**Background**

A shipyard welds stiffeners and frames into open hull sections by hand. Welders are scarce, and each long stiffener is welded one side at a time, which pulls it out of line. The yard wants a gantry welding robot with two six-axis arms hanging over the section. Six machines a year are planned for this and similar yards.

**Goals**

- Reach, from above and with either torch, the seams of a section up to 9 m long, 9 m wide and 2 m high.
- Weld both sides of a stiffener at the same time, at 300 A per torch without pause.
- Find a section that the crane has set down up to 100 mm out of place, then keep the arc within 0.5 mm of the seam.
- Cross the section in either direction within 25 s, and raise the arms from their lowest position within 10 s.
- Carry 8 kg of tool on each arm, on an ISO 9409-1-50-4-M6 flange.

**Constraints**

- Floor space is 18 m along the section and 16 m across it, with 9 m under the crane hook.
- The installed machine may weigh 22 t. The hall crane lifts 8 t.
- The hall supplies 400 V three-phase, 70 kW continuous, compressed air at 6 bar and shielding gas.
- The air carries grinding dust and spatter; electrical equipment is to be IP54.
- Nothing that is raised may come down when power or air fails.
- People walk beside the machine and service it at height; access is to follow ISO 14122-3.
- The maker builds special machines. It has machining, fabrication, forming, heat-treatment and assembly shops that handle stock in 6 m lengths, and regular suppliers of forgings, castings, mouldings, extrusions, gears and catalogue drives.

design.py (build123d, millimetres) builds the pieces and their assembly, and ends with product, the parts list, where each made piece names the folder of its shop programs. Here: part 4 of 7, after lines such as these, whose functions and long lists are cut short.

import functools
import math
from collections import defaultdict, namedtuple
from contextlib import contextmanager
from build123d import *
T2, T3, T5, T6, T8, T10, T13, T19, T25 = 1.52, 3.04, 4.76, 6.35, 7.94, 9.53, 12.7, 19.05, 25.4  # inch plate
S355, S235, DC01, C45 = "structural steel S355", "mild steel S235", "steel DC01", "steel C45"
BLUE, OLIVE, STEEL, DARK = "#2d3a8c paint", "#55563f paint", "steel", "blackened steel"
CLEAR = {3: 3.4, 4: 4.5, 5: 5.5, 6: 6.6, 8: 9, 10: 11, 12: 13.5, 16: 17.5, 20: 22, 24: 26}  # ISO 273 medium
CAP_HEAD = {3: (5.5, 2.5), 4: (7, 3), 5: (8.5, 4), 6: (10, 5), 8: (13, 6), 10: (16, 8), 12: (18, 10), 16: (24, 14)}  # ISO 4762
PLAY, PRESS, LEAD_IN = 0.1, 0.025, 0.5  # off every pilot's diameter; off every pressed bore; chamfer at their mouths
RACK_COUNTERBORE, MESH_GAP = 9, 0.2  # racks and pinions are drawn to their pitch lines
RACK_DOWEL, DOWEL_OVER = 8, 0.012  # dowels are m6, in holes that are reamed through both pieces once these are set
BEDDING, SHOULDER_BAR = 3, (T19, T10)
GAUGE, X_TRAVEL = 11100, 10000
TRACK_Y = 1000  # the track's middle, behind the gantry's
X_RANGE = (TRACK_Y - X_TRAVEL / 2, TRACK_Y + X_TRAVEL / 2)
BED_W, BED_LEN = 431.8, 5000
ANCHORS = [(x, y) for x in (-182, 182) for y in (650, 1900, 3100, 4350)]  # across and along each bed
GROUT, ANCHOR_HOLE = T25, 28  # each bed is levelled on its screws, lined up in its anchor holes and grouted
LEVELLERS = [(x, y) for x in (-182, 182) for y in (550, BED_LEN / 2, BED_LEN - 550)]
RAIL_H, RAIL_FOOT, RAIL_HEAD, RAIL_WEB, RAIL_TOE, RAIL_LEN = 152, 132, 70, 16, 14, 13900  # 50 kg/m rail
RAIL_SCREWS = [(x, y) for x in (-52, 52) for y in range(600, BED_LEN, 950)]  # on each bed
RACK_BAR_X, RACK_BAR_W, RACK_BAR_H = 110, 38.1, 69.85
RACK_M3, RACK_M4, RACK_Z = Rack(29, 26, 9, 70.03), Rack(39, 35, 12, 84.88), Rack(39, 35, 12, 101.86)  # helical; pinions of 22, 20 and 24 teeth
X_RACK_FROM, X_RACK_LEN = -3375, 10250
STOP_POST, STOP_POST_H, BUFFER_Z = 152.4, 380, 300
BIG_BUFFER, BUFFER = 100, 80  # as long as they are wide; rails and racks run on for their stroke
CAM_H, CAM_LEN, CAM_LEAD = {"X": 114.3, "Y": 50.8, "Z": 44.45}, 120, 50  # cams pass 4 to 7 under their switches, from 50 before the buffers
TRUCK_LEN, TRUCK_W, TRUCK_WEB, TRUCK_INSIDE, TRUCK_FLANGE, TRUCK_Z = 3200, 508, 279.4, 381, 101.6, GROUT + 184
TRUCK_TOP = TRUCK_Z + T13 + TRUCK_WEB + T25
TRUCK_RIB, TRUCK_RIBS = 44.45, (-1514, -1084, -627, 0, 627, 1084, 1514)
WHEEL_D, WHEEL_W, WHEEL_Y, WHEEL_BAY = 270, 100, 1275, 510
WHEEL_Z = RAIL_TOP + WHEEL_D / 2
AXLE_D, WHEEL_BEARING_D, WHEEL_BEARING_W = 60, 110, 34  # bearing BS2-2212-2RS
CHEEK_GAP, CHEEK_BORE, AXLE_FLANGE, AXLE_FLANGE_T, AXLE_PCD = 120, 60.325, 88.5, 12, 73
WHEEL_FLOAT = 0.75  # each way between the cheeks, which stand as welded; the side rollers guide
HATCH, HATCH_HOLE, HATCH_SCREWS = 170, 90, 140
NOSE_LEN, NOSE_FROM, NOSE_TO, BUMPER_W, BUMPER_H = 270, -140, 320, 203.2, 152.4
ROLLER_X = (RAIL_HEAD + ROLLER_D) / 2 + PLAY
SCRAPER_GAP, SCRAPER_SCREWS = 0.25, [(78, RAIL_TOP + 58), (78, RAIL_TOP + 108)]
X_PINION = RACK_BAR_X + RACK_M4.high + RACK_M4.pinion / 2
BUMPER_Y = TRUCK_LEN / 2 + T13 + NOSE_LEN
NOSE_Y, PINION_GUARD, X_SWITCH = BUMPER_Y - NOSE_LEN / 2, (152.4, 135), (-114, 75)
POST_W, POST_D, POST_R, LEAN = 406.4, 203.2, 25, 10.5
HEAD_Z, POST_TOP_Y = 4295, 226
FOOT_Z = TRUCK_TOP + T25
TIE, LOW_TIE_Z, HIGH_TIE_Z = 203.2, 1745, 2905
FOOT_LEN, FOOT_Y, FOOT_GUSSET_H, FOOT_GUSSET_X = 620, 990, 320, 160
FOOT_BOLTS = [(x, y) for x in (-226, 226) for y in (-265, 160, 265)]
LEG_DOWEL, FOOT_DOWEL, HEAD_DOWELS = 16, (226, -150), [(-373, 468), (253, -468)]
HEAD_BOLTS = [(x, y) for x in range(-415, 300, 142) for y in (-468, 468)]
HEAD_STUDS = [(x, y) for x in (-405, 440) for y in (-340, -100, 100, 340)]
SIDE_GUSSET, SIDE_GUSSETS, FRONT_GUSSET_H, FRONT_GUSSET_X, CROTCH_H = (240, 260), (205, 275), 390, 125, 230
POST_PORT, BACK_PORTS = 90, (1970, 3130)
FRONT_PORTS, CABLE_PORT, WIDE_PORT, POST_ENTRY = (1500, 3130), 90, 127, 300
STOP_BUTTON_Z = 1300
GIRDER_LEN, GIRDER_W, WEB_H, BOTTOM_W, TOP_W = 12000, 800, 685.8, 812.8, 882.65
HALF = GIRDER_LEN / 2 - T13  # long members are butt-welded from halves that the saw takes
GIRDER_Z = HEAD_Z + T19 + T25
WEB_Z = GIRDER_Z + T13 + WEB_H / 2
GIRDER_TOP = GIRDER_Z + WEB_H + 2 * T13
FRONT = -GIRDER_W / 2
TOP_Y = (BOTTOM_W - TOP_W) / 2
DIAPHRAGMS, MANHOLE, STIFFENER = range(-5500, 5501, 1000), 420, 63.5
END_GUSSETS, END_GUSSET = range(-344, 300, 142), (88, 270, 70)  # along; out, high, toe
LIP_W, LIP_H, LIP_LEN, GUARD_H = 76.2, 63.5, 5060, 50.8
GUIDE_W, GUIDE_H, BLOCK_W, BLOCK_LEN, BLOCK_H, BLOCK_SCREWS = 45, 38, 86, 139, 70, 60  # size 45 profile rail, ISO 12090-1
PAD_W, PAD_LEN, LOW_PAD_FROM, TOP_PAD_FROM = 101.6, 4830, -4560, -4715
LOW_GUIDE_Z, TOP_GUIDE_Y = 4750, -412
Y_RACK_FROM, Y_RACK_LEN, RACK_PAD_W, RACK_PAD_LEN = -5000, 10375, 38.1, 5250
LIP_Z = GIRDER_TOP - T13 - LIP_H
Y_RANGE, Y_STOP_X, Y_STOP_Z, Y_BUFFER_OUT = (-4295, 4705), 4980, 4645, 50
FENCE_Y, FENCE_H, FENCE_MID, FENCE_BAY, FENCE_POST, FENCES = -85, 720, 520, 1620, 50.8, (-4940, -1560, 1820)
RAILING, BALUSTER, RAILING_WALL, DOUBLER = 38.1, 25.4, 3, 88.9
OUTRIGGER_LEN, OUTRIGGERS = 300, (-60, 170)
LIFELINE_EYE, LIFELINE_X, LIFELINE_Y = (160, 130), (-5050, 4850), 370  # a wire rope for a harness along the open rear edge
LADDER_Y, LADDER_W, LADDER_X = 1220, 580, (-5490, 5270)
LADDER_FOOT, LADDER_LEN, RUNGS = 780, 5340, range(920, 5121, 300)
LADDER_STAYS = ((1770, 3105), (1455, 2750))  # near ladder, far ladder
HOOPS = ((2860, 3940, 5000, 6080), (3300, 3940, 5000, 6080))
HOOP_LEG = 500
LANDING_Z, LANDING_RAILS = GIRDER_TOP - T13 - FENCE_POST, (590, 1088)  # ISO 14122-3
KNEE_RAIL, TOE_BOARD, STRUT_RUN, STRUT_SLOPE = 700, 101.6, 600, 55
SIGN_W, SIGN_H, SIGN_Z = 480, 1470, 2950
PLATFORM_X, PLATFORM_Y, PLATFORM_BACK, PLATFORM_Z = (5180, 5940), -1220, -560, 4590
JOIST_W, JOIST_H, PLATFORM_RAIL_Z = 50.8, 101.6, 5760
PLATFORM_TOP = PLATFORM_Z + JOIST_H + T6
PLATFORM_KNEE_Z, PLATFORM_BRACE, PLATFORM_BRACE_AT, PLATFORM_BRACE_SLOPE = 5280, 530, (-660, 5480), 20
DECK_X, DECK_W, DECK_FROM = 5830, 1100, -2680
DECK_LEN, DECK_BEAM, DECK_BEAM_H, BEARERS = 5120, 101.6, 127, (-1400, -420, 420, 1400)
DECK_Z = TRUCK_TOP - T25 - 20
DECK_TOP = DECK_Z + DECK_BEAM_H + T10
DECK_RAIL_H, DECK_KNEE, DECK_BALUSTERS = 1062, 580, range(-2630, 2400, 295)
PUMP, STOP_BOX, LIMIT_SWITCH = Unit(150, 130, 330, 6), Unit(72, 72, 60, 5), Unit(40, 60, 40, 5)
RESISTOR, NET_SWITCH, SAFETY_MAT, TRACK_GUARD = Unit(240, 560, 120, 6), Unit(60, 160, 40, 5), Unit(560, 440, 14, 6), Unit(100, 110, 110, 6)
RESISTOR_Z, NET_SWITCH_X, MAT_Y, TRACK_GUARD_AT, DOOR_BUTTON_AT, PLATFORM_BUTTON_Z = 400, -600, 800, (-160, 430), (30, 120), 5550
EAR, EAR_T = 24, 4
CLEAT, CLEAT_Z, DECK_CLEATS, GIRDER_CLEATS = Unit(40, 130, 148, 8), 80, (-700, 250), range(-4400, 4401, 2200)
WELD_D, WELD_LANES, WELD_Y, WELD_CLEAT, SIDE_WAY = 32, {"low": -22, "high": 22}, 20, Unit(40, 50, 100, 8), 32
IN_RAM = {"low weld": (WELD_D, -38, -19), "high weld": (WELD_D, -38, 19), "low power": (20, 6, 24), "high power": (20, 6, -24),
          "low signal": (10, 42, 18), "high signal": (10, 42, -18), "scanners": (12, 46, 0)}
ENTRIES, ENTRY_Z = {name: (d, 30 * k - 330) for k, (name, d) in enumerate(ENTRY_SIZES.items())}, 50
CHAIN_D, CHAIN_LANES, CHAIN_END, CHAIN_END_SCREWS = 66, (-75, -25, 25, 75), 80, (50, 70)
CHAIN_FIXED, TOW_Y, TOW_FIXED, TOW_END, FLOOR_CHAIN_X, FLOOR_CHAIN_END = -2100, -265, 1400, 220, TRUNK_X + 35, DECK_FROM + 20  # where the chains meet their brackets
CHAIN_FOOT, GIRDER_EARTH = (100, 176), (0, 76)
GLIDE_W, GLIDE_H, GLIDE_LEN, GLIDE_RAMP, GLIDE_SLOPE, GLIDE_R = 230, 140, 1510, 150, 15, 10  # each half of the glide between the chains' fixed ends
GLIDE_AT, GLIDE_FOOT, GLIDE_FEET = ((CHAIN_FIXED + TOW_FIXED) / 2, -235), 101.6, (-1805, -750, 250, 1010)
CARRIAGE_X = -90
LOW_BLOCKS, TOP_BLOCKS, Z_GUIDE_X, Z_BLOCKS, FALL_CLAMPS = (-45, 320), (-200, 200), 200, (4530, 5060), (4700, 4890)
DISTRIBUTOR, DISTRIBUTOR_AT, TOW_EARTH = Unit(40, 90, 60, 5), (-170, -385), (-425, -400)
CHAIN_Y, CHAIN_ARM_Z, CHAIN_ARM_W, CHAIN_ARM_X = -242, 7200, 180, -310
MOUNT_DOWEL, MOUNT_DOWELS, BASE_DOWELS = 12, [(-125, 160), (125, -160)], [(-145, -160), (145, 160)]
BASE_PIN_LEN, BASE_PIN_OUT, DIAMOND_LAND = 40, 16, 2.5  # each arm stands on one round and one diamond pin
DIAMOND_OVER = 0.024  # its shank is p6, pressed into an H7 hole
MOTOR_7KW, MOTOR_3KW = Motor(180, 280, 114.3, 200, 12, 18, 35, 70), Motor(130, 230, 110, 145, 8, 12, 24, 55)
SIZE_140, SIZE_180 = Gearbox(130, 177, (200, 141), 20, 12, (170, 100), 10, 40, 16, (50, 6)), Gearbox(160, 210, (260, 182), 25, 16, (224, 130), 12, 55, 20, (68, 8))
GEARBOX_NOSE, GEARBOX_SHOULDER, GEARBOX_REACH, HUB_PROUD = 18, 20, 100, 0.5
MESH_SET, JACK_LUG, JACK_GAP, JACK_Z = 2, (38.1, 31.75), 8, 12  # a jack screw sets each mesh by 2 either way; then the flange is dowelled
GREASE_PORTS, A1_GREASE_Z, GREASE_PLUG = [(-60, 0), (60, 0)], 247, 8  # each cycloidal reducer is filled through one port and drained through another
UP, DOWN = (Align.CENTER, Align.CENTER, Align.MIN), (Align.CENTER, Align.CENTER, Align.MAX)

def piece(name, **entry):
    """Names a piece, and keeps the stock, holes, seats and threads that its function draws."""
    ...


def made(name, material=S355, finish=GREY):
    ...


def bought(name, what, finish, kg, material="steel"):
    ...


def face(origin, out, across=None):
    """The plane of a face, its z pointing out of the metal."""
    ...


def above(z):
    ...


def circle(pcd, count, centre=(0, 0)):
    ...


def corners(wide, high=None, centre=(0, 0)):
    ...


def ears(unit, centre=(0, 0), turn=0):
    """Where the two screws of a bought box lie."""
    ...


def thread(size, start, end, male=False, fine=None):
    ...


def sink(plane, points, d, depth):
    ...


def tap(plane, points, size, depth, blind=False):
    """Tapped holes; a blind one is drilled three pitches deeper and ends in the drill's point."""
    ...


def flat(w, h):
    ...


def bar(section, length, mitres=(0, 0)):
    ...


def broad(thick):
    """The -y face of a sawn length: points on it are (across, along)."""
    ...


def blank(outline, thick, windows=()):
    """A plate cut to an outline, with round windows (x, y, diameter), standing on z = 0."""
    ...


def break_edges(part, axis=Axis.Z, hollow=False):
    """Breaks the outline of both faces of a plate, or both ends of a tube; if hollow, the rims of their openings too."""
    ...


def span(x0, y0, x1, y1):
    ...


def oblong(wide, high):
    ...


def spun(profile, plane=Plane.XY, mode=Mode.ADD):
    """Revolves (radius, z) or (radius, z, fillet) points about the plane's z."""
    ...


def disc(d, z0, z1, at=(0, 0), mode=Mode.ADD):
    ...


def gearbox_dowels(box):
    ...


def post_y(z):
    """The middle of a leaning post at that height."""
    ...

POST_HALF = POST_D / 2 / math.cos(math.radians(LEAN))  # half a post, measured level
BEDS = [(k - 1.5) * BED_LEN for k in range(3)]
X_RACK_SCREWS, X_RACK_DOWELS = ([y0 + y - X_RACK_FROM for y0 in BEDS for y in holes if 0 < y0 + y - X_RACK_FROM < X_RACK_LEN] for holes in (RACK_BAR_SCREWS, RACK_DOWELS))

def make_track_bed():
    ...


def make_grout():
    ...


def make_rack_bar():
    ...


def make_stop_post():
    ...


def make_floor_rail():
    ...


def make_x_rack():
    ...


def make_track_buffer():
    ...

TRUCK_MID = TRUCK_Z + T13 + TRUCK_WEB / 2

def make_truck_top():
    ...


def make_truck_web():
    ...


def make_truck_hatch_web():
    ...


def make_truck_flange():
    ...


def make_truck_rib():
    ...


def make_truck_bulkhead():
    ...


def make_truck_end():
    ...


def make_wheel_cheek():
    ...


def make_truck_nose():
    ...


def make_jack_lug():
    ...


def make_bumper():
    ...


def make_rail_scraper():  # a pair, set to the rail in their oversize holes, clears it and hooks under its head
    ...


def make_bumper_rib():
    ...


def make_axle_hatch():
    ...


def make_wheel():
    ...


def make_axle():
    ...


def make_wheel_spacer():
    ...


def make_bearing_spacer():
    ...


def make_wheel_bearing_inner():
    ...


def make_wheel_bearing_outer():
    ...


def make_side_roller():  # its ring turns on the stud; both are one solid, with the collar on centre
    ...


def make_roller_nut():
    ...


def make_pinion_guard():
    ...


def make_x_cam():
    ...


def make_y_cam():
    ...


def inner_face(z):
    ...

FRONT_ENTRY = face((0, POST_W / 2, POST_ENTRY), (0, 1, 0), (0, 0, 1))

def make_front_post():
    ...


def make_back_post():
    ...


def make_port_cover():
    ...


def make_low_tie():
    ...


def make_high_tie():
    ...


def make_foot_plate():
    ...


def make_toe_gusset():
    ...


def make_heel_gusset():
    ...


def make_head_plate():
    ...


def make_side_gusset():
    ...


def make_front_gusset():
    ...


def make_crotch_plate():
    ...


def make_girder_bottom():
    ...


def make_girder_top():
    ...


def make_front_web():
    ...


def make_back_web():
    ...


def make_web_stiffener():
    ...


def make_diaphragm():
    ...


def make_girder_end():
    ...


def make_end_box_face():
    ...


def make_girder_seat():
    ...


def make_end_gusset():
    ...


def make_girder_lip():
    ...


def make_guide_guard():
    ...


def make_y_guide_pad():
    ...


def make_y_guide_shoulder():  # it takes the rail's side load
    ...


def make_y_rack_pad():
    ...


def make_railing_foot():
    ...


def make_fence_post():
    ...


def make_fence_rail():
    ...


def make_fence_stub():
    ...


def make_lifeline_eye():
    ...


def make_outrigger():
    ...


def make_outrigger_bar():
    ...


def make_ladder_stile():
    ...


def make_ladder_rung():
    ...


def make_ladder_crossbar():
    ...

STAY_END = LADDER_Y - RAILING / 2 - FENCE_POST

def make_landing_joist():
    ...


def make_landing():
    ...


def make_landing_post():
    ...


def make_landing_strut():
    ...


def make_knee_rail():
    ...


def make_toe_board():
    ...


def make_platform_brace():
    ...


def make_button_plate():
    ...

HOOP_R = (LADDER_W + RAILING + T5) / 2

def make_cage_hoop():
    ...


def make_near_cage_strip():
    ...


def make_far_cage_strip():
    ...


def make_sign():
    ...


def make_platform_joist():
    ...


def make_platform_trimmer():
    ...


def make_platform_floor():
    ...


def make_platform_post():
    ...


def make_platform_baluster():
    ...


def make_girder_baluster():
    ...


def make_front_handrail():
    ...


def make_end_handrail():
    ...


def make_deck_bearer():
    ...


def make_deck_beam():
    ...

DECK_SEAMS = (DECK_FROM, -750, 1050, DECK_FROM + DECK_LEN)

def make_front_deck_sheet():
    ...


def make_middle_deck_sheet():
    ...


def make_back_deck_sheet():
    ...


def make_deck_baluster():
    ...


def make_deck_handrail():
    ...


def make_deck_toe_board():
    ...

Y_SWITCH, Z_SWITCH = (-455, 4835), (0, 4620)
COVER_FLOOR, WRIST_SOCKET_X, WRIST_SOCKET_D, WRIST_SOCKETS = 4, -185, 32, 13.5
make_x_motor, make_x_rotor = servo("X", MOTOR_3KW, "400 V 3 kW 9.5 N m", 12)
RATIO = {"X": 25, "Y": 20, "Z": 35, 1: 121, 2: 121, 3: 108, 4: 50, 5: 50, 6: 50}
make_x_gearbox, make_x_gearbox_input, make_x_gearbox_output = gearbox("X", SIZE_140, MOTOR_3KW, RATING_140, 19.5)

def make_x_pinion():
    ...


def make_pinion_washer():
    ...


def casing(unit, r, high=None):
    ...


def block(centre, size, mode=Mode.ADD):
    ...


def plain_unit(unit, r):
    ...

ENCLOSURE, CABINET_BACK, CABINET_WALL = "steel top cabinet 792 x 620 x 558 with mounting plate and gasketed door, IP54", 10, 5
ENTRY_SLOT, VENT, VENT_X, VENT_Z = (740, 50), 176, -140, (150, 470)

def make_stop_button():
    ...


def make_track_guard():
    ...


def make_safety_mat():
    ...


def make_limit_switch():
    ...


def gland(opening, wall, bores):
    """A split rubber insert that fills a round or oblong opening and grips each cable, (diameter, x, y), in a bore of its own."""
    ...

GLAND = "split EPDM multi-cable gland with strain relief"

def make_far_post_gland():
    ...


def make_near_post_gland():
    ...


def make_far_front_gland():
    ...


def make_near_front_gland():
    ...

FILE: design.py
@bought("Ram gland", f"{GLAND}, 127 hole, 7 ways", "black rubber", 0.17, "rubber")
def make_ram_gland():
    return gland(WIDE_PORT, T10, [(d, u, -v) for d, u, v in IN_RAM.values()])


@bought("Cabinet gland", f"{GLAND}, 740 x 50 slot, 23 ways", "black rubber", 0.58, "rubber")
def make_cabinet_gland():
    return gland(ENTRY_SLOT, CABINET_BACK, [(d, u, 0) for d, u in ENTRIES.values()])


@bought("Wrist connector", "M32 x 1.5 feed-through with two keyed M12 motor sockets and two keyed M8 encoder sockets on each side", "black plastic", 0.05, "PA6")
def make_wrist_connector():
    with BuildPart() as part:
        disc(WRIST_SOCKET_D + 8, 0, 5)
        disc(WRIST_SOCKET_D, -10, 0)
        thread(WRIST_SOCKET_D, (0, 0, 0), (0, 0, -10), male=True, fine=1.5)
        for x, y in corners(WRIST_SOCKETS):
            disc(12 if y < 0 else 9, -12, 15, (x, y))
    return part.part


@bought("Connector nut", "lock nut M32 x 1.5", "black plastic", 0.004, "PA6")
def make_connector_nut():
    with BuildPart() as part:
        hexagon(38, 6)
        disc(WRIST_SOCKET_D, 0, 6, mode=Mode.SUBTRACT)
        thread(WRIST_SOCKET_D, (0, 0, 6), (0, 0, 0), fine=1.5)
    return part.part


def chain_end(lanes):
    """The bracket of a chain as wide as those strands; its links and leads are drawn among the cables."""
    wide = lanes[-1] - lanes[0] + CHAIN_D + 2
    with BuildPart() as part:
        Box(CHAIN_END, wide + 2 * EAR_T, CHAIN_D, align=UP)
        block((0, 0, EAR_T + CHAIN_D / 2), (CHAIN_END, wide, CHAIN_D), Mode.SUBTRACT)
        sink(above(EAR_T), corners(*CHAIN_END_SCREWS), CLEAR[6], EAR_T)
    return part.part


@bought("Ram chain end", "energy chain 216 x 66, radius 285, 8 m, with its two end brackets and strain relief", "#26262c plastic", 0.9)
def make_ram_chain_end():
    return chain_end(CHAIN_LANES)


@bought("Tow chain end", "energy chain 116 x 66, radius 175, 6.25 m, with its two end brackets and strain relief", "#26262c plastic", 0.6)
def make_tow_chain_end():
    return chain_end(CHAIN_LANES[1:3])


@bought("Floor chain end", "energy chain 116 x 66, radius 300, 6.2 m, with its two end brackets, strain relief and floor screws", "#26262c plastic", 0.6)
def make_floor_chain_end():
    return chain_end(CHAIN_LANES[1:3])


@made("Chain foot", S235)
def make_chain_foot():
    with BuildPart() as part:
        blank(oblong(*CHAIN_FOOT), T10)
        tap(above(T10), [*corners(*CHAIN_END_SCREWS), GIRDER_EARTH], 6, T10)
    return part.part


def glide_path():
    """The middle of the plate's thickness as (along, up), with a sharp corner."""
    a = math.radians(GLIDE_SLOPE)
    back = (GLIDE_R + T6 / 2) * math.tan(a / 2)
    knee, ramp = GLIDE_LEN + back, GLIDE_RAMP + back
    return [(0, T6 / 2), (knee, T6 / 2), (knee + ramp * math.cos(a), T6 / 2 - ramp * math.sin(a))]


@made("Chain glide", S235)
def make_chain_glide():  # it carries the sagging upper run of either chain over the leads and brackets of both
    with BuildPart() as part:
        with BuildLine(Plane.XZ) as path:
            FilletPolyline(*glide_path(), radius=GLIDE_R + T6 / 2)
        with BuildSketch(Plane.YZ):
            Rectangle(GLIDE_W, T6, align=(Align.CENTER, Align.MIN))
        sweep(path=path.line)
        break_edges(part, Axis.Y)
    return part.part


@made("Glide foot", S235)
def make_glide_foot():
    return bar(flat(GLIDE_FOOT, T10), GLIDE_H - T6)


@bought("Weld cleat", "twin hose cleat for two of 32", "black plastic", 0.15, "PA6")
def make_weld_cleat():
    with BuildPart() as part:
        casing(WELD_CLEAT, 6)
        sink(face((WELD_CLEAT.x / 2, 0, WELD_CLEAT.z / 2), (1, 0, 0)), [(0, u) for u in WELD_LANES.values()], WELD_D + 0.4, WELD_CLEAT.x)
    return part.part


@bought("Cable cleat", "cable cleat 122 with liner", "black plastic", 0.35, "PA6")
def make_cable_cleat():  # its soft liner is left off
    with BuildPart() as part:
        casing(CLEAT, 6)
        sink(face((CLEAT.x / 2, 0, CLEAT_Z), (1, 0, 0)), [(0, 0)], CLEAT.y - 8, CLEAT.x)
    return part.part


@made("Cleat foot", S235)
def make_cleat_foot():
    with BuildPart() as part:
        blank(span(-CLEAT.x / 2 - 10, WELD_Y - WELD_CLEAT.y / 2 - EAR, CLEAT.x / 2 + 10, POST_TOP_Y + CLEAT.y / 2 + EAR + 5), T10)
        tap(above(T10), ears(CLEAT, (0, POST_TOP_Y)) + ears(WELD_CLEAT, (0, WELD_Y)), CLEAT.screw, T10)
    return part.part


@bought("Grease distributor", "progressive grease distributor, two inlets, ten outlets", "zinc steel", 1.4)
def make_grease_distributor():  # its 4 mm lines to the eight blocks and two pinions are left off
    return plain_unit(DISTRIBUTOR, 3)


@bought("Hole plug", "ribbed sealing plug for a 6.6 hole", "black rubber", 0.001, "rubber")
def make_hole_plug():
    with BuildPart() as part:
        disc(CLEAR[6] + 1.4, -19, -10)
    return part.part


CLIP_BORE, CLIP_OUT, CLIP_STUD = 46, 27, 8


@bought("Harness clip", "hinged cable clamp 46 with an M6 stud", "black plastic", 0.012, "PA6")
def make_harness_clip():
    with BuildPart() as part:
        disc(6, -CLIP_STUD, 0)
        disc(10, 0, 3)
        thread(6, (0, 0, 0), (0, 0, -CLIP_STUD), male=True)
        with BuildSketch(Plane.YZ):
            with Locations((0, CLIP_OUT)):
                Circle(CLIP_BORE / 2 + 3)
                Circle(CLIP_BORE / 2, mode=Mode.SUBTRACT)
        extrude(amount=8, both=True)
    return part.part


# ================================================================ fasteners: class 10.9 or 12.9, tightened to torque with medium threadlocker
@functools.cache
def cap_screw(size, length):
    @piece(f"Screw M{size}x{length}", bought=f"ISO4762 M{size}x{length}", finish=DARK)
    def make_screw():
        head, key = CAP_HEAD[size]
        with BuildPart() as part:
            disc(head, 0, size)
            disc(size, -length, 0)
            with BuildSketch(above(size)):
                RegularPolygon(key / 2, 6, major_radius=False)
            extrude(amount=-0.55 * size, mode=Mode.SUBTRACT)
        return part.part
    return make_screw


@functools.cache
def earth_screw(size):
    length = size + 2

    @bought(f"Earth screw M{size}", f"earthing screw M{size} x {length} with toothed lock washer and ring lug", "zinc steel", size / 600)
    def make_earth_screw():  # on a spot ground bare
        with BuildPart() as part:
            disc(CAP_HEAD[size][0], 0, size + 2)
            disc(CAP_HEAD[size][0] + 2, 0, 1)
            disc(size, -length, 0)
            thread(size, (0, 0, 0), (0, 0, -length), male=True)
        return part.part
    return make_earth_screw


def hexagon(flats, high):
    with BuildSketch(mode=Mode.PRIVATE) as outline:
        RegularPolygon(flats / 2, 6, major_radius=False)
    extrude(outline.sketch, high)


@functools.cache
def leg_bolt(size, length):
    @piece(f"Bolt M{size}x{length}", bought=f"ISO4017 M{size}x{length}", finish=DARK)
    def make_bolt():
        with BuildPart() as part:
            hexagon(1.5 * size, 0.625 * size)
            disc(size, -length, 0)
        return part.part
    return make_bolt


@functools.cache
def dowel(d, length):
    @piece(f"Dowel {d}x{length}", bought=f"ISO2338 {d}x{length}", finish=STEEL)
    def make_dowel():
        with BuildPart() as part:
            disc(d + DOWEL_OVER, 0, length)
        return part.part
    return make_dowel


@bought("Diamond pin", "diamond locating pin, hardened and ground, shank 12 p6 x 24, head 11.9 x 16 with lands of 2.5", STEEL, 0.03)
def make_diamond_pin():  # relieved along x, which points to the round pin
    r, shank_len = (MOUNT_DOWEL - PLAY) / 2, BASE_PIN_LEN - BASE_PIN_OUT
    tip = math.sqrt(r ** 2 - (DIAMOND_LAND / 2) ** 2) + DIAMOND_LAND / 2 * math.sqrt(3)
    with BuildPart() as part:
        spun([(0, shank_len), (r, shank_len), (r, BASE_PIN_LEN - 3), (r - 2 * LEAD_IN, BASE_PIN_LEN), (0, BASE_PIN_LEN)])
        with BuildSketch():
            Polygon((tip / math.sqrt(3), 0), (0, tip), (-tip / math.sqrt(3), 0), (0, -tip), align=None)
        extrude(amount=BASE_PIN_LEN, mode=Mode.INTERSECT)
        disc(MOUNT_DOWEL + DIAMOND_OVER, 0, shank_len)
    return part.part


@bought("Grease plug", "socket screw plug M8 x 10, sealant-coated", DARK, 0.003)
def make_grease_plug():
    with BuildPart() as part:
        disc(GREASE_PLUG, -10, 0)
        with BuildSketch():
            RegularPolygon(2, 6, major_radius=False)
        extrude(amount=-4, mode=Mode.SUBTRACT)
        thread(GREASE_PLUG, (0, 0, 0), (0, 0, -10), male=True)
    return part.part


@piece("Nut M24", bought="ISO4032 M24", finish=DARK)
def make_nut_m24():
    with BuildPart() as part:
        hexagon(36, 21.5)
        disc(24, 0, 21.5, mode=Mode.SUBTRACT)
    return part.part


@bought("Floor anchor", "concrete anchor bolt M20 x 200 with flange head", "zinc steel", 0.25)
def make_floor_anchor():  # its length in the floor is left off
    with BuildPart() as part:
        hexagon(30, 16)
        disc(44, 0, 4)
        disc(20, -T25 - GROUT, 0)
    return part.part


# ================================================================ where each copy goes, in the order of assembly
X, Y, Z = Vector(1, 0, 0), Vector(0, 1, 0), Vector(0, 0, 1)
HALF_TURNS = (Rot(0, 0, 0), Rot(0, 0, 180))
at, bodies = defaultdict(list), defaultdict(list)
joins, joints, couples, drives, stops, tools, cables, order = [], [], [], [], [], [], [], []
benches, motors = [order], {}


def frame(origin, z, x=None):
    return face(origin, tuple(z), x).location


def way_of(place, local=Z):
    return Vector(*(round(v, 6) for v in (place * Pos(local)).position - place.position))


def copy_of(make, body, place):
    at[make.name].append(place)
    name = f"{make.name}-{len(at[make.name])}"
    bodies[body].append(name)
    return name


def step(names, way, travel):
    benches[-1].append({"put": names} if way is None else {"put": names, "from": list(way), "travel": travel})


def put(make, body, places, way=None, travel=600, weld=(), press=(), snap=()):
    """Fits copies in one step, coming from that way; gives their names."""
    names = [copy_of(make, body, place) for place in (places if isinstance(places, list) else [places])]
    step(names, way, travel)
    joins.extend([name, other, how] for how, others in (("weld", weld), ("press", press), ("snap", snap)) for name in names for other in others)  # welds: MAG fillets and butts
    return names


def put_on_foot(make, place, ground):
    """A railing's upright, welded to a plate by way of its foot."""
    foot = put(make_railing_foot, "gantry", place * frame((0, -DOUBLER / 2, T6 / 2), Y), way_of(place), 1200, weld=ground)
    return put(make, "gantry", place * Pos(0, 0, T6), way_of(place), 1200, weld=foot)[0]


def put_unit(parts, way=None, travel=400):
    """Fits the parts (make, body, place) of one bought unit together."""
    names = [copy_of(*part) for part in parts]
    step(names, way, travel)
    return names


def fasten(make, body, place, points, z=0, travel=100, singly=False):
    """Screws whose heads bear on that plane; in tight corners they are brought in one by one."""
    for batch in [[p] for p in points] if singly else [points]:
        put(make, body, [place * Pos(*p, z) for p in batch], way_of(place), travel)


def pin(d, length, body, place, points, z, into):
    """Dowels, driven in until their outer ends stand z above that plane."""
    put(dowel(d, length), body, [place * Pos(*p, z - length) for p in points], way_of(place), 100, press=into)


def pour(make, body, places):
    benches[-1].extend({"put": [copy_of(make, body, place)], "in_place": "poured"} for place in places)


def shoulder_of(place, wide):
    """Where the shoulder bar lies beside a bedded rail or rack."""
    return place * Pos(-wide / 2 - BEDDING - SHOULDER_BAR[0] / 2, SHOULDER_BAR[1] / 2 - BEDDING)


def fit_chain_end(make, body, place, length):
    put(make, body, place, Z, 200)
    fasten(cap_screw(6, length), body, place, corners(*CHAIN_END_SCREWS), EAR_T)


def mount_unit(make, unit, body, place, length=None, also=(), travel=400):
    names = put_unit([(make, body, place), *[(other, body, place * shift) for other, shift in also]], way_of(place), travel)
    fasten(cap_screw(unit.screw, length or 2 * unit.screw), body, place, ears(unit), EAR_T)
    return names


@contextmanager
def aside(name, way, travel=600):
    """What is put inside is built on a bench of its own, and then fitted as one."""
    benches.append([])
    yield
    steps = benches.pop()
    benches[-1].append({"group": name, "steps": steps})
    step([f"@{name}"], way, travel)


def hinge(name, on, moves, place, limits=None):
    joints.append({"name": name, "type": "hinge", "on": on, "moves": moves, "at": list(place.position), "axis": list(way_of(place))} | ({"range": limits} if limits else {}))


def slide(name, on, moves, origin, axis, limits):
    joints.append({"name": name, "type": "slide", "on": on, "moves": moves, "at": origin, "axis": list(axis), "range": list(limits)})


FLIP = Rot(180, 0, 0)

def lay_track(name, x):
    track, beds = Pos(x, TRACK_Y, GROUT), []
    for k, y0 in enumerate(BEDS, 1):
        with aside(f"{name} bed {k}", Z if order else None):
            beds += put(make_track_bed, "track", track * frame((0, y0, T25 / 2), Y, -X))
            fasten(leg_bolt(16, 60), "track", track * Pos(0, y0, -GROUT), LEVELLERS, 60)
    joins.extend([a, b, "weld"] for a, b in zip(beds, beds[1:]))
    bars = [put(make_rack_bar, "track", track * frame((RACK_BAR_X + RACK_BAR_W / 2, y0, T25 + RACK_BAR_H / 2), Y, -X), Z, weld=[bed]) for y0, bed in zip(BEDS, beds)]
    ends, post = [track * turn for turn in HALF_TURNS], X_TRAVEL / 2 + BUMPER_Y + BIG_BUFFER
    for end, bed in zip(ends, (beds[-1], beds[0])):
        put(make_stop_post, "track", end * Pos(0, post + STOP_POST / 2, T25), Z, weld=[bed])
    for s, bed in ((-1, beds[0]), (1, beds[-1])) * (x > 0):
        put(make_x_cam, "track", track * frame((X_SWITCH[0], X_SWITCH[1] - NOSE_Y + s * (X_TRAVEL / 2 - CAM_LEAD), T25 + CAM_H["X"] / 2), Y * s), Z, weld=[bed])
    fasten(make_floor_anchor, "track", track, [(u, y0 + v) for y0 in BEDS for u, v in ANCHORS], T25)
    put(make_floor_rail, "track", track * frame((0, 0, T25), Y, -X), Z)
    fasten(cap_screw(12, 35), "track", track, [(u, y0 + v) for y0 in BEDS for u, v in RAIL_SCREWS], T25 + RAIL_TOE)
    pour(make_grout, "track", [track * Pos(0, y0, 0) for y0 in BEDS])
    rack_seat = track * Pos(RACK_BAR_X, X_RACK_FROM, T25 + RACK_BAR_H)
    put(make_x_rack, "track", rack_seat * frame((0, 0, 0), Y, Z), Z)
    fasten(cap_screw(8, 40), "track", rack_seat, [(RACK_M4.hole, y) for y in X_RACK_SCREWS], RACK_M4.wide - RACK_COUNTERBORE)
    for y0, rack_bar in zip(BEDS, bars):  # the rack is gauged from the rail's head before it is dowelled
        pin(RACK_DOWEL, 50, "track", rack_seat, [(RACK_M4.hole, y) for y in X_RACK_DOWELS if 0 < X_RACK_FROM + y - y0 < BED_LEN], RACK_M4.wide - 4, rack_bar)
    for end in ends:
        put(make_track_buffer, "track", end * frame((0, post, BUFFER_Z), -Y), way_of(end, -Y), 200)


def weld_jack_lug(body, place, box, plate_copy):
    put(make_jack_lug, body, place * frame((0, -box.flange[1] / 2 - JACK_GAP - T19 / 2, 0), -Z), -way_of(place), weld=plate_copy)


def fit_rack_drive(name, axis, body, place, plate_copy, makers, box, motor, size, rack_copy, sense, socket_turn=0):
    """Motor, gearbox and pinion on one axis; place is the gearbox's flange, z toward the pinion and y toward the rack."""
    make_case, make_rotor, make_box, make_input, make_output, make_pinion, make_washer = makers
    turned_in, out = place * Rot(0, 0, socket_turn), way_of(place)
    motor_place, hub = turned_in * Pos(0, 0, -box.long), place * Pos(0, 0, GEARBOX_REACH + HUB_PROUD)
    with aside(f"{name} drive", -out):
        _, fast, slow = put_unit([(make_box, body, place), (make_input, f"{name} rotor", turned_in), (make_output, f"{name} pinion", place)])
        gear, = put(make_pinion, f"{name} pinion", place, out, 200)
        put(make_washer, f"{name} pinion", hub, out, 100)
        fasten(leg_bolt(box.end_screw, 40), f"{name} pinion", hub, [(0, 0)], box.washer[1])
    fasten(cap_screw(box.screw, box.flange_t + 20), body, place * FLIP, corners(*box.screws), box.flange_t)
    fasten(cap_screw(12, 40), body, place * frame((0, -box.flange[1] / 2, -JACK_Z), -Y), [(0, 0)], 40, 60)
    pin(box.dowel, 2 * box.flange_t, body, place * FLIP, gearbox_dowels(box), box.flange_t, plate_copy)
    case, rotor = put_unit([(make_case, body, motor_place), (make_rotor, f"{name} rotor", motor_place)], -out)
    fasten(cap_screw(motor.screw, 35 if motor.screw == 12 else 25), body, motor_place * FLIP, circle(motor.pcd, 4), motor.flange)
    motors[name] = (body, motor_place, motor)
    hinge(f"{name} pinion", body, f"{name} pinion", place)
    hinge(f"{name} rotor", body, f"{name} rotor", motor_place)
    couples.append({"follows": f"{name} pinion", "drive": axis, "ratio": sense * 360 / (math.pi * size.pinion), "between": [gear, rack_copy], "unit": True})
    couples.append({"follows": f"{name} rotor", "drive": f"{name} pinion", "ratio": RATIO[axis], "between": [fast, slow], "unit": True})
    return [case, rotor]


def fit_wheel(name, truck, y):
    hub = truck * frame((-WHEEL_W / 2, y, WHEEL_Z), X)
    with aside(name, -Z):
        wheel = put(make_wheel, name, hub)
        for z, way in ((0, -X), (WHEEL_W - WHEEL_BEARING_W, X)):
            if z:
                put(make_bearing_spacer, "gantry", hub * Pos(0, 0, WHEEL_BEARING_W), X, 100)
            outer, _ = put_unit([(make_wheel_bearing_outer, name, hub * Pos(0, 0, z)), (make_wheel_bearing_inner, "gantry", hub * Pos(0, 0, z))], way, 100)
            joins.append([outer, wheel[0], "press"])
    side = (CHEEK_GAP - WHEEL_W) / 2
    put(make_wheel_spacer, "gantry", [hub * Pos(0, 0, WHEEL_FLOAT - side), hub * Pos(0, 0, WHEEL_W)], -Z)
    collar = hub * Pos(0, 0, -side - T19)
    put(make_axle, "gantry", collar, -X)
    fasten(cap_screw(6, 30), "gantry", collar * FLIP, [(-AXLE_PCD / 2, 0), (AXLE_PCD / 2, 0)], AXLE_FLANGE_T, 300)
    hatch = truck * frame((-TRUCK_INSIDE / 2 - T13, y, WHEEL_Z), -X)
    put(make_axle_hatch, "gantry", hatch, -X)
    fasten(cap_screw(6, 12), "gantry", hatch, corners(HATCH_SCREWS), T3)
    hinge(name, "gantry", name, hub * Pos(0, 0, WHEEL_W / 2) * FLIP)
    return wheel[0]


def build_truck(name, x, k):
    truck, inside = Pos(x, 0, 0), TRUCK_INSIDE / 2
    lengthwise = lambda u, z: truck * frame((u, -TRUCK_LEN / 2, z), Y, -X)
    noses, bumpers = [truck * Pos(0, s * NOSE_Y, TRUCK_Z) for s in (1, -1)], []
    drive = noses[0] * frame((X_PINION, 0, T25), -Z, -Y)
    with aside(f"{name} truck", Z):
        top = put(make_truck_top, "gantry", lengthwise(0, TRUCK_TOP - T25 / 2))
        bulkheads, cheeks = [], []
        for turn in HALF_TURNS:
            bulkhead = put(make_truck_bulkhead, "gantry", truck * turn * Pos(0, TRUCK_LEN / 2 - WHEEL_BAY - T13 / 2, TRUCK_Z + T13), -Z, weld=top)
            cheeks.append(put(make_wheel_cheek, "gantry", [truck * turn * frame((s * (CHEEK_GAP + T19) / 2, TRUCK_LEN / 2 - WHEEL_BAY, TRUCK_MID), Y, -X) for s in (-1, 1)], -Z, weld=top + bulkhead))
            bulkheads += bulkhead
        webs = []
        for s, make in ((-1, make_truck_hatch_web), (1, make_truck_web)):
            web = put(make, "gantry", lengthwise(s * (inside + T13 / 2), TRUCK_MID), X * s, weld=top + bulkheads)
            flange = put(make_truck_flange, "gantry", lengthwise(s * (TRUCK_W - TRUCK_FLANGE) / 2, TRUCK_Z + T13 / 2), -Z, weld=web)
            put(make_truck_rib, "gantry", [truck * Pos(s * (inside + T13 + TRUCK_RIB / 2), y, TRUCK_Z + T13) for y in TRUCK_RIBS], X * s, weld=web + top + flange)
            webs += web
        for turn, nose_place in zip(HALF_TURNS, noses):
            end, out = truck * turn, way_of(turn, Y)
            lid = put(make_truck_end, "gantry", end * Pos(0, (TRUCK_LEN + T13) / 2, TRUCK_Z), out, weld=top + webs)
            nose = put(make_truck_nose, "gantry", nose_place, out, weld=lid)
            rib = put(make_bumper_rib, "gantry", end * frame((0, TRUCK_LEN / 2 + T13, TRUCK_Z + T25 + BUMPER_H / 2), Y, -X), out, weld=lid + nose)
            bumpers += put(make_bumper, "gantry", end * Pos(0, BUMPER_Y - T19 / 2, TRUCK_Z + T25), out, weld=rib + nose)
            if nose_place is noses[0]:
                drive_plate = nose
                weld_jack_lug("gantry", drive, SIZE_140, nose)
                guard = nose_place * Pos(RACK_BAR_X + RACK_BAR_W + 7 + PINION_GUARD[0] / 2, 0, -PINION_GUARD[1])
                for angle, reach in ((0, 1), (180, 1), (-90, -1)):
                    put(make_pinion_guard, "gantry", guard * Rot(0, 0, angle) * Pos(0, (PINION_GUARD[0] + reach * T6) / 2), -Z, weld=nose)
        for wheel_name, y in ((f"{name} front wheel", -WHEEL_Y), (f"{name} back wheel", WHEEL_Y)):
            wheel = fit_wheel(wheel_name, truck, y)
            couples.append({"follows": wheel_name, "drive": "X", "ratio": 360 / (math.pi * WHEEL_D), "between": [wheel, f"Floor rail-{k}"], "friction": True})
        for nose_place in noses:
            put(make_side_roller, "gantry", [nose_place * Pos(s * ROLLER_X, 0, 0) for s in (-1, 1)], -Z, 100)
            fasten(make_roller_nut, "gantry", nose_place, [(-ROLLER_X, 0), (ROLLER_X, 0)], T25, 400)
        if x > 0:
            mount_unit(make_limit_switch, LIMIT_SWITCH, "gantry", noses[1] * Pos(*X_SWITCH) * FLIP, 12)
    for turn in HALF_TURNS:
        end = truck * turn * frame((0, -BUMPER_Y, 0), -Y)
        for half in (end, end * Pos(0, 0, T13) * Rot(0, 180, 0)):
            benches[-1].append({"put": [copy_of(make_rail_scraper, "gantry", half)], "path": [list(way_of(half, X) * 24), list(Z * 600)]})
        fasten(cap_screw(12, 30), "gantry", end, [(s * u, z) for s in (-1, 1) for u, z in SCRAPER_SCREWS], T13)
        mount_unit(make_track_guard, TRACK_GUARD, "gantry", truck * turn * frame((TRACK_GUARD_AT[0], TRUCK_LEN / 2 + T13, TRACK_GUARD_AT[1]), Y), 16)
    stops.extend({"joint": "X", "at": X_RANGE[n], "between": [bumper, f"Track buffer-{2 * k - n}"]} for n, bumper in zip((1, 0), bumpers))
    makers = (make_x_motor, make_x_rotor, make_x_gearbox, make_x_gearbox_input, make_x_gearbox_output, make_x_pinion, make_pinion_washer)
    return fit_rack_drive(f"{name} X", "X", "gantry", drive, drive_plate, makers, SIZE_140, MOTOR_3KW, RACK_M4, f"X rack-{k}", -1)


LEG_HEADS = (Pos(-GAUGE / 2, 0, HEAD_Z), Pos(GAUGE / 2, 0, HEAD_Z) * Rot(0, 0, 180))
BACK_POST = Pos(0, post_y(FOOT_Z), FOOT_Z) * Rot(LEAN, 0, 0) * Rot(0, 0, 90)
FRONT_POST = HALF_TURNS[1] * BACK_POST


def build_leg(name, x, head_place):
    leg = Pos(x, 0, 0)
    with aside(f"{name} leg", Z):
        posts = put(make_back_post, "gantry", leg * BACK_POST)
        ties = [put(make, "gantry", leg * frame((0, POST_HALF - post_y(z), z), Y, Z), X, weld=posts)[0] for make, z in ((make_low_tie, LOW_TIE_Z), (make_high_tie, HIGH_TIE_Z))]
        posts = posts + put(make_front_post, "gantry", leg * FRONT_POST, -Y, weld=ties)
        head = put(make_head_plate, "gantry", head_place, Z, weld=posts)
        for turn, post in zip(HALF_TURNS, posts):
            side, out, sideways = leg * turn, way_of(turn, Y), way_of(turn, X)
            foot = put(make_foot_plate, "gantry", side * Pos(0, FOOT_Y, TRUCK_TOP), -Z, weld=[post])
            pair = [side * frame((s * FOOT_GUSSET_X - T13 / 2, 0, FOOT_Z), X) for s in (-1, 1)]
            put(make_toe_gusset, "gantry", pair, out, weld=foot + [post])
            put(make_heel_gusset, "gantry", pair, -out, weld=foot + [post])
            put(make_front_gusset, "gantry", [side * frame((s * FRONT_GUSSET_X - T13 / 2, 0, HEAD_Z), X) for s in (-1, 1)], out, weld=head + [post])
            put(make_crotch_plate, "gantry", side * frame((FOOT_GUSSET_X, 0, HEAD_Z), X), sideways, weld=head + posts)
            for about in HALF_TURNS:
                pair = [side * Pos(0, y, HEAD_Z) * about * frame((POST_W / 2, T13 / 2, 0), -Y) for y in SIDE_GUSSETS]
                put(make_side_gusset, "gantry", pair, way_of(turn * about, X), weld=head + [post])
    fasten(leg_bolt(24, 50), "gantry", leg, [(u, s * (FOOT_Y + v)) for s in (-1, 1) for u, v in FOOT_BOLTS], FOOT_Z)
    pin(LEG_DOWEL, 50, "gantry", leg, [(s * FOOT_DOWEL[0], s * (FOOT_Y + FOOT_DOWEL[1])) for s in (-1, 1)], FOOT_Z, [f"Truck top-{1 + (x > 0)}"])
    mount_unit(make_stop_button, STOP_BOX, "gantry", leg * FRONT_POST * inner_face(STOP_BUTTON_Z).location, 12)
    put(make_near_post_gland if name == "near" else make_far_post_gland, "gantry", leg * BACK_POST * broad(POST_W).location * Pos(0, POST_ENTRY), X, 100, snap=posts[:1])
    put(make_near_front_gland if name == "near" else make_far_front_gland, "gantry", leg * FRONT_POST * FRONT_ENTRY.location, X, 100, snap=posts[1:])
    for post, heights in ((BACK_POST, BACK_PORTS[name == "far":]), (FRONT_POST, FRONT_PORTS)):  # the far back post's lower port stands open
        for z in heights:
            port = leg * post * inner_face(z).location
            put(make_port_cover, "gantry", port, way_of(port), 50)
            fasten(cap_screw(6, 12), "gantry", port, corners(HATCH_SCREWS), T3, 50)
    return posts[0]


def build_glide(tops):
    middle, edge = Pos(*GLIDE_AT, GIRDER_TOP + GLIDE_H - T6), GLIDE_AT[1] + (GLIDE_W - T10) / 2
    feet = [put(make_glide_foot, "gantry", Pos(x, edge, GIRDER_TOP), Z, weld=[tops[x > 0]])[0] for x in GLIDE_FEET]
    halves = [put(make_chain_glide, "gantry", middle * turn, Z, weld=pair)[0] for turn, pair in zip(HALF_TURNS, (feet[2:], feet[:2]))]
    joins.append([*halves, "weld"])


def build_fence(tops):
    for x0 in FENCES:
        posts = [put_on_foot(make_fence_post, Pos(x, FENCE_Y, GIRDER_TOP), [tops[x > 0]]) for x in range(x0, x0 + 3 * FENCE_BAY, FENCE_BAY)]
        for bay in range(2):
            left = x0 + bay * FENCE_BAY
            stubs = [put_on_foot(make_fence_stub, Pos(x, FENCE_Y, GIRDER_TOP), [tops[x > 0]]) for x in (left + FENCE_BAY / 3, left + 2 * FENCE_BAY / 3)]
            for z, under in ((FENCE_MID, stubs), (FENCE_H - 30, [])):
                put(make_fence_rail, "gantry", frame((left + FENCE_POST / 2, FENCE_Y, GIRDER_TOP + z), X), Z, weld=posts[bay:bay + 2] + under)
    tip, z = -GIRDER_LEN / 2 - OUTRIGGER_LEN, GIRDER_TOP - FENCE_POST / 2
    arms = put(make_outrigger, "gantry", [frame((tip, y, z), X) for y in OUTRIGGERS], -X, weld=["Girder end-1"])
    put(make_outrigger_bar, "gantry", frame((tip + 40, OUTRIGGERS[0] + FENCE_POST / 2, z), Y), Z, weld=arms)


def build_platform(web, top):
    (x0, x1), mid, edge = PLATFORM_X, PLATFORM_Z + JOIST_H / 2, PLATFORM_Y + RAILING / 2
    joists = put(make_platform_joist, "gantry", [frame((x, PLATFORM_Y, mid), Y) for x in PLATFORM_X], -Y, weld=[web])
    put(make_platform_trimmer, "gantry", [frame((x0 + JOIST_W / 2, y, mid), X) for y in (PLATFORM_Y + 35, (PLATFORM_Y + PLATFORM_BACK) / 2)], -Z, weld=joists)
    floor = put(make_platform_floor, "gantry", Pos(0, 0, PLATFORM_TOP - T6), Z, weld=joists)
    posts = put(make_platform_post, "gantry", [Pos(x, edge, PLATFORM_TOP) for x in PLATFORM_X], Z, weld=floor)
    front = put(make_platform_baluster, "gantry", [Pos(x0 + k * (x1 - x0) / 4, edge, PLATFORM_TOP) for k in (1, 2, 3)], Z, weld=floor)
    spots = [edge + k * 262 for k in range(1, 7)]
    end = put(make_platform_baluster, "gantry", [Pos(x1, y, PLATFORM_TOP) for y in spots[:2]], Z, weld=floor)
    end = end + [put_on_foot(make_girder_baluster, Pos(x1, y, GIRDER_TOP), [top]) for y in spots[2:]]
    rail = put(make_end_handrail, "gantry", frame((x1, PLATFORM_Y, PLATFORM_RAIL_Z + RAILING / 2), Y), Z, weld=end + posts[1:])
    put(make_front_handrail, "gantry", frame((x0 - RAILING / 2, edge, PLATFORM_RAIL_Z + RAILING / 2), X), Z, weld=front + posts[:1] + rail)
    for make, inset, z in ((make_toe_board, (BALUSTER + T5) / 2, PLATFORM_TOP + TOE_BOARD / 2), (make_knee_rail, BALUSTER, PLATFORM_KNEE_Z)):
        put(make, "gantry", frame(((x0 + x1 - KNEE_RAIL) / 2, edge + inset, z), X), Y, 200, weld=front)
        put(make, "gantry", frame((x1 - inset, edge + 45, z), Y), -X, 800, weld=end[:2])
    put(make_platform_brace, "gantry", Pos(x1 + BALUSTER, *PLATFORM_BRACE_AT) * Rot(90 - PLATFORM_BRACE_SLOPE, 0, 0), X, weld=end[:2])
    put(make_button_plate, "gantry", PLATFORM_BUTTON * Pos(0, 0, -T6), Y, 200, weld=posts[:1])


PLATFORM_BUTTON = frame((PLATFORM_X[0], PLATFORM_Y + RAILING + T6, PLATFORM_BUTTON_Z), Y)
Y_GUIDES = ((frame((LOW_PAD_FROM, FRONT - T25 - BEDDING, LOW_GUIDE_Z), X, Z), LOW_BLOCKS), (frame((TOP_PAD_FROM, TOP_GUIDE_Y, GIRDER_TOP + T25 + BEDDING), X), TOP_BLOCKS))
CHAIN_FEET = (Pos(CHAIN_FIXED + CHAIN_END / 2, CHAIN_Y, GIRDER_TOP), Pos(TOW_FIXED - CHAIN_END / 2, TOW_Y, GIRDER_TOP))


def build_girder():
    def halves(make, y, z, way, weld, x=None):
        """The left and the right half of a long member."""
        pair = [put(make, "gantry", frame((0, y, z), X * s, x or Y * s), way, weld=weld(s > 0))[0] for s in (-1, 1)]
        joins.append([*pair, "weld"])
        return pair

    with aside("girder", Z):
        bottoms = halves(make_girder_bottom, 0, GIRDER_Z + T13 / 2, Z, lambda right: [])
        walls = [put(make_diaphragm, "gantry", [frame((x - T10 / 2, 0, WEB_Z), X) for x in DIAPHRAGMS if (x > 0) == right], Z, weld=[bottoms[right]]) for right in (False, True)]
        webs = {-1: [], 1: []}
        for side, make in ((-1, make_front_web), (1, make_back_web)):
            for s in (-1, 1):
                with aside(f"{make.name.lower()} {'right' if s > 0 else 'left'}", Y * side):
                    web = put(make, "gantry", frame((0, side * (GIRDER_W - T13) / 2, WEB_Z), X * s, Y * s))
                    put(make_web_stiffener, "gantry", frame((s * 50, side * (GIRDER_W / 2 - T13), WEB_Z), X * s, Y * -side), Y * -side, weld=web)
                joins.extend([web[0], other, "weld"] for other in [bottoms[s > 0], *walls[s > 0], *webs[side]])
                webs[side] += web
        tops = halves(make_girder_top, TOP_Y, GIRDER_TOP - T13 / 2, Z, lambda right: [webs[-1][right], webs[1][right]], Y)
        for right, head in enumerate(LEG_HEADS):
            out = way_of(head, -X)
            put(make_girder_end, "gantry", frame(out * HALF + Z * WEB_Z, out, Z), out, weld=[bottoms[right], tops[right], webs[-1][right], webs[1][right]])
            sole = put(make_girder_seat, "gantry", head * Pos(0, 0, T19), -Z, weld=[bottoms[right]])
            for side in (-1, 1):
                wall, y = [webs[side][right]], side * GIRDER_W / 2
                if side < 0 and not right:
                    wall, y = put(make_end_box_face, "gantry", frame((0, FRONT, WEB_Z), -Y), -Y, weld=wall), FRONT - T19
                put(make_end_gusset, "gantry", [frame((out.X * (GAUGE / 2 - x) - side * T13 / 2, y, GIRDER_Z), X * side, Y * side) for x in END_GUSSETS], Y * side, weld=sole + wall)
        for right in (0, 1):
            put(make_y_rack_pad, "gantry", frame((Y_RACK_FROM + right * RACK_PAD_LEN, FRONT - T13 / 2, LIP_Z - RACK_PAD_W / 2), X, Z), -Y, weld=[webs[-1][right]])
        halves(make_girder_lip, FRONT - LIP_W / 2, LIP_Z + LIP_H / 2, -Y, lambda right: [webs[-1][right], tops[right]])
        for right, s in enumerate((-1, 1)):
            for (place, _), wall in zip(Y_GUIDES, (webs[-1], tops)):
                half, out = place * Pos(0, 0, right * PAD_LEN), way_of(place, Y)
                pad = put(make_y_guide_pad, "gantry", half * Pos(0, -BEDDING - T25 / 2), out, weld=[wall[right]])
                put(make_y_guide_shoulder, "gantry", shoulder_of(half, GUIDE_W), out, weld=pad)
            put(make_y_cam, "gantry", frame((CARRIAGE_X + Y_SWITCH[0] + Y_RANGE[right] - s * CAM_LEAD, FRONT - CAM_H["Y"] / 2, Y_SWITCH[1]), X * s, Z), -Y, weld=[webs[-1][right]])
        halves(make_guide_guard, TOP_Y - TOP_W / 2 + T6, GIRDER_TOP + GUARD_H / 2, Z, lambda right: [tops[right]])
        for x in GIRDER_CLEATS:
            put(make_cleat_foot, "gantry", Pos(x, 0, GIRDER_TOP), Z, weld=[tops[x > 0]])
        for top, foot, x in zip(tops, CHAIN_FEET, LIFELINE_X):
            put(make_chain_foot, "gantry", foot, Z, weld=[top])
            put(make_lifeline_eye, "gantry", frame((x, LIFELINE_Y + T13 / 2, GIRDER_TOP), -Y), Z, weld=[top])
        build_fence(tops)
        build_glide(tops)
        build_platform(webs[-1][1], tops[1])
    for k, head in enumerate(LEG_HEADS, 1):
        fasten(leg_bolt(20, 40), "gantry", head * FLIP, HEAD_STUDS, singly=True)
        fasten(leg_bolt(24, 70), "gantry", head * FLIP, HEAD_BOLTS)
        fasten(make_nut_m24, "gantry", head, HEAD_BOLTS, T19 + T25)
        pin(LEG_DOWEL, 40, "gantry", head * FLIP, [(x, -y) for x, y in HEAD_DOWELS], 0, [f"Girder seat-{k}"])
    return webs[1]


def build_ladder(k, leg_x, post, web, make_stays):
    x, floor, stile_y = LADDER_X[k], LANDING_Z + FENCE_POST / 2 + T5, LADDER_Y - RAILING / 2
    holders = [put(make, "gantry", frame((leg_x - 150, post_y(z) + POST_HALF, z), Y, Z), Y, weld=[post]) for make, z in zip(make_stays, LADDER_STAYS[k])]
    holders.append([put_on_foot(make_landing_joist, frame((x + s * LADDER_W / 2, GIRDER_W / 2, LANDING_Z), Y), [web]) for s in (-1, 1)])
    landing = put(make_landing, "gantry", Pos(x, 0, floor - T5), Z, weld=holders[-1])
    with aside(("near ladder", "far ladder")[k], Y):
        stiles = put(make_ladder_stile, "gantry", Pos(x - LADDER_W / 2, LADDER_Y, LADDER_FOOT))
        rungs = put(make_ladder_rung, "gantry", [frame((x - (LADDER_W - RAILING) / 2, LADDER_Y, z), X) for z in RUNGS], X, weld=stiles)
        stiles = stiles + put(make_ladder_stile, "gantry", Pos(x + LADDER_W / 2, LADDER_Y, LADDER_FOOT), X, weld=rungs)
        bars = put(make_ladder_crossbar, "gantry", [frame((x - (LADDER_W + RAILING) / 2, STAY_END + FENCE_POST / 2, z), X) for z in (*LADDER_STAYS[k], LANDING_Z)], -Y, weld=stiles)
        cage = Pos(x, LADDER_Y - RAILING / 2, 0)
        hoops = put(make_cage_hoop, "gantry", [cage * Pos(0, 0, z) for z in HOOPS[k]], Y, weld=stiles)
        for angle, back in ((-90, 250), (-60, 0), (0, 0), (60, 0), (90, 250)):
            strip = cage * Pos(0, HOOP_LEG - back, HOOPS[k][0] - RAILING / 2) * Rot(0, 0, angle) * Pos(0, HOOP_R + T5, 0)
            outer = put((make_near_cage_strip, make_far_cage_strip)[k], "gantry", strip, way_of(strip, Y), weld=hoops)
        for n in range(2 * (k == 0)):
            put(make_sign, "gantry", cage * frame((-HOOP_R - 1.5 * T5 - T2, RAILING, SIGN_Z + n * SIGN_H), X), -X, weld=outer)
    joins.extend([bar_copy, holder, "weld"] for bar_copy, group in zip(bars, holders) for holder in group)
    for s, stile, joist in zip((-1, 1), stiles, holders[-1]):
        side = Pos(x + s * LADDER_W / 2, stile_y, 0)
        upright = put(make_landing_post, "gantry", side * Pos(0, -KNEE_RAIL - RAILING / 2, floor), Z, weld=landing)
        put(make_toe_board, "gantry", side * frame((0, -KNEE_RAIL, floor + TOE_BOARD / 2), Y), X * -s, 200, weld=[*upright, stile])
        put(make_knee_rail, "gantry", [side * frame((0, -KNEE_RAIL, floor + z), Y) for z in LANDING_RAILS], X * -s, 200, weld=[*upright, stile])
        if k:
            heel = LANDING_Z - FENCE_POST / 2 - STRUT_RUN * math.tan(math.radians(STRUT_SLOPE))
            put(make_landing_strut, "gantry", side * Pos(0, 0, heel) * Rot(90 - STRUT_SLOPE, 0, 0) * Rot(0, 0, 90), X * s, 200, weld=[stile, joist])
    mount_unit(make_safety_mat, SAFETY_MAT, "gantry", Pos(x, MAT_Y, floor) * Rot(0, 0, 90), 10)


def build_deck(web):
    bearers = put(make_deck_bearer, "gantry", [frame((GAUGE / 2 + TRUCK_INSIDE / 2 + T13, y, DECK_Z - DECK_BEAM), X) for y in BEARERS], X, weld=[web])
    beams = put(make_deck_beam, "gantry", [frame((DECK_X + x, DECK_FROM, DECK_Z + DECK_BEAM_H / 2), Y) for x in (60, DECK_W - 60)], Z, weld=bearers)
    sheets = [put(make, "gantry", Pos(DECK_X, 0, DECK_TOP - T10), Z, weld=beams) for make in (make_front_deck_sheet, make_middle_deck_sheet, make_back_deck_sheet)]
    edge = DECK_X + DECK_W - 55
    balusters = [put_on_foot(make_deck_baluster, Pos(edge, y, DECK_TOP), sheet) for sheet, y0, y1 in zip(sheets, DECK_SEAMS, DECK_SEAMS[1:]) for y in DECK_BALUSTERS if y0 < y < y1]
    put(make_deck_handrail, "gantry", frame((edge, DECK_FROM, DECK_TOP + DECK_RAIL_H + RAILING / 2), Y), Z, weld=balusters)
    put(make_deck_handrail, "gantry", frame((edge + (BALUSTER + RAILING) / 2, DECK_FROM, DECK_TOP + DECK_KNEE), Y), X, weld=balusters)
    put(make_deck_toe_board, "gantry", frame((edge - (BALUSTER + T5) / 2, DECK_FROM, DECK_TOP + T6 + TOE_BOARD / 2), Y), -X, 200, weld=balusters)
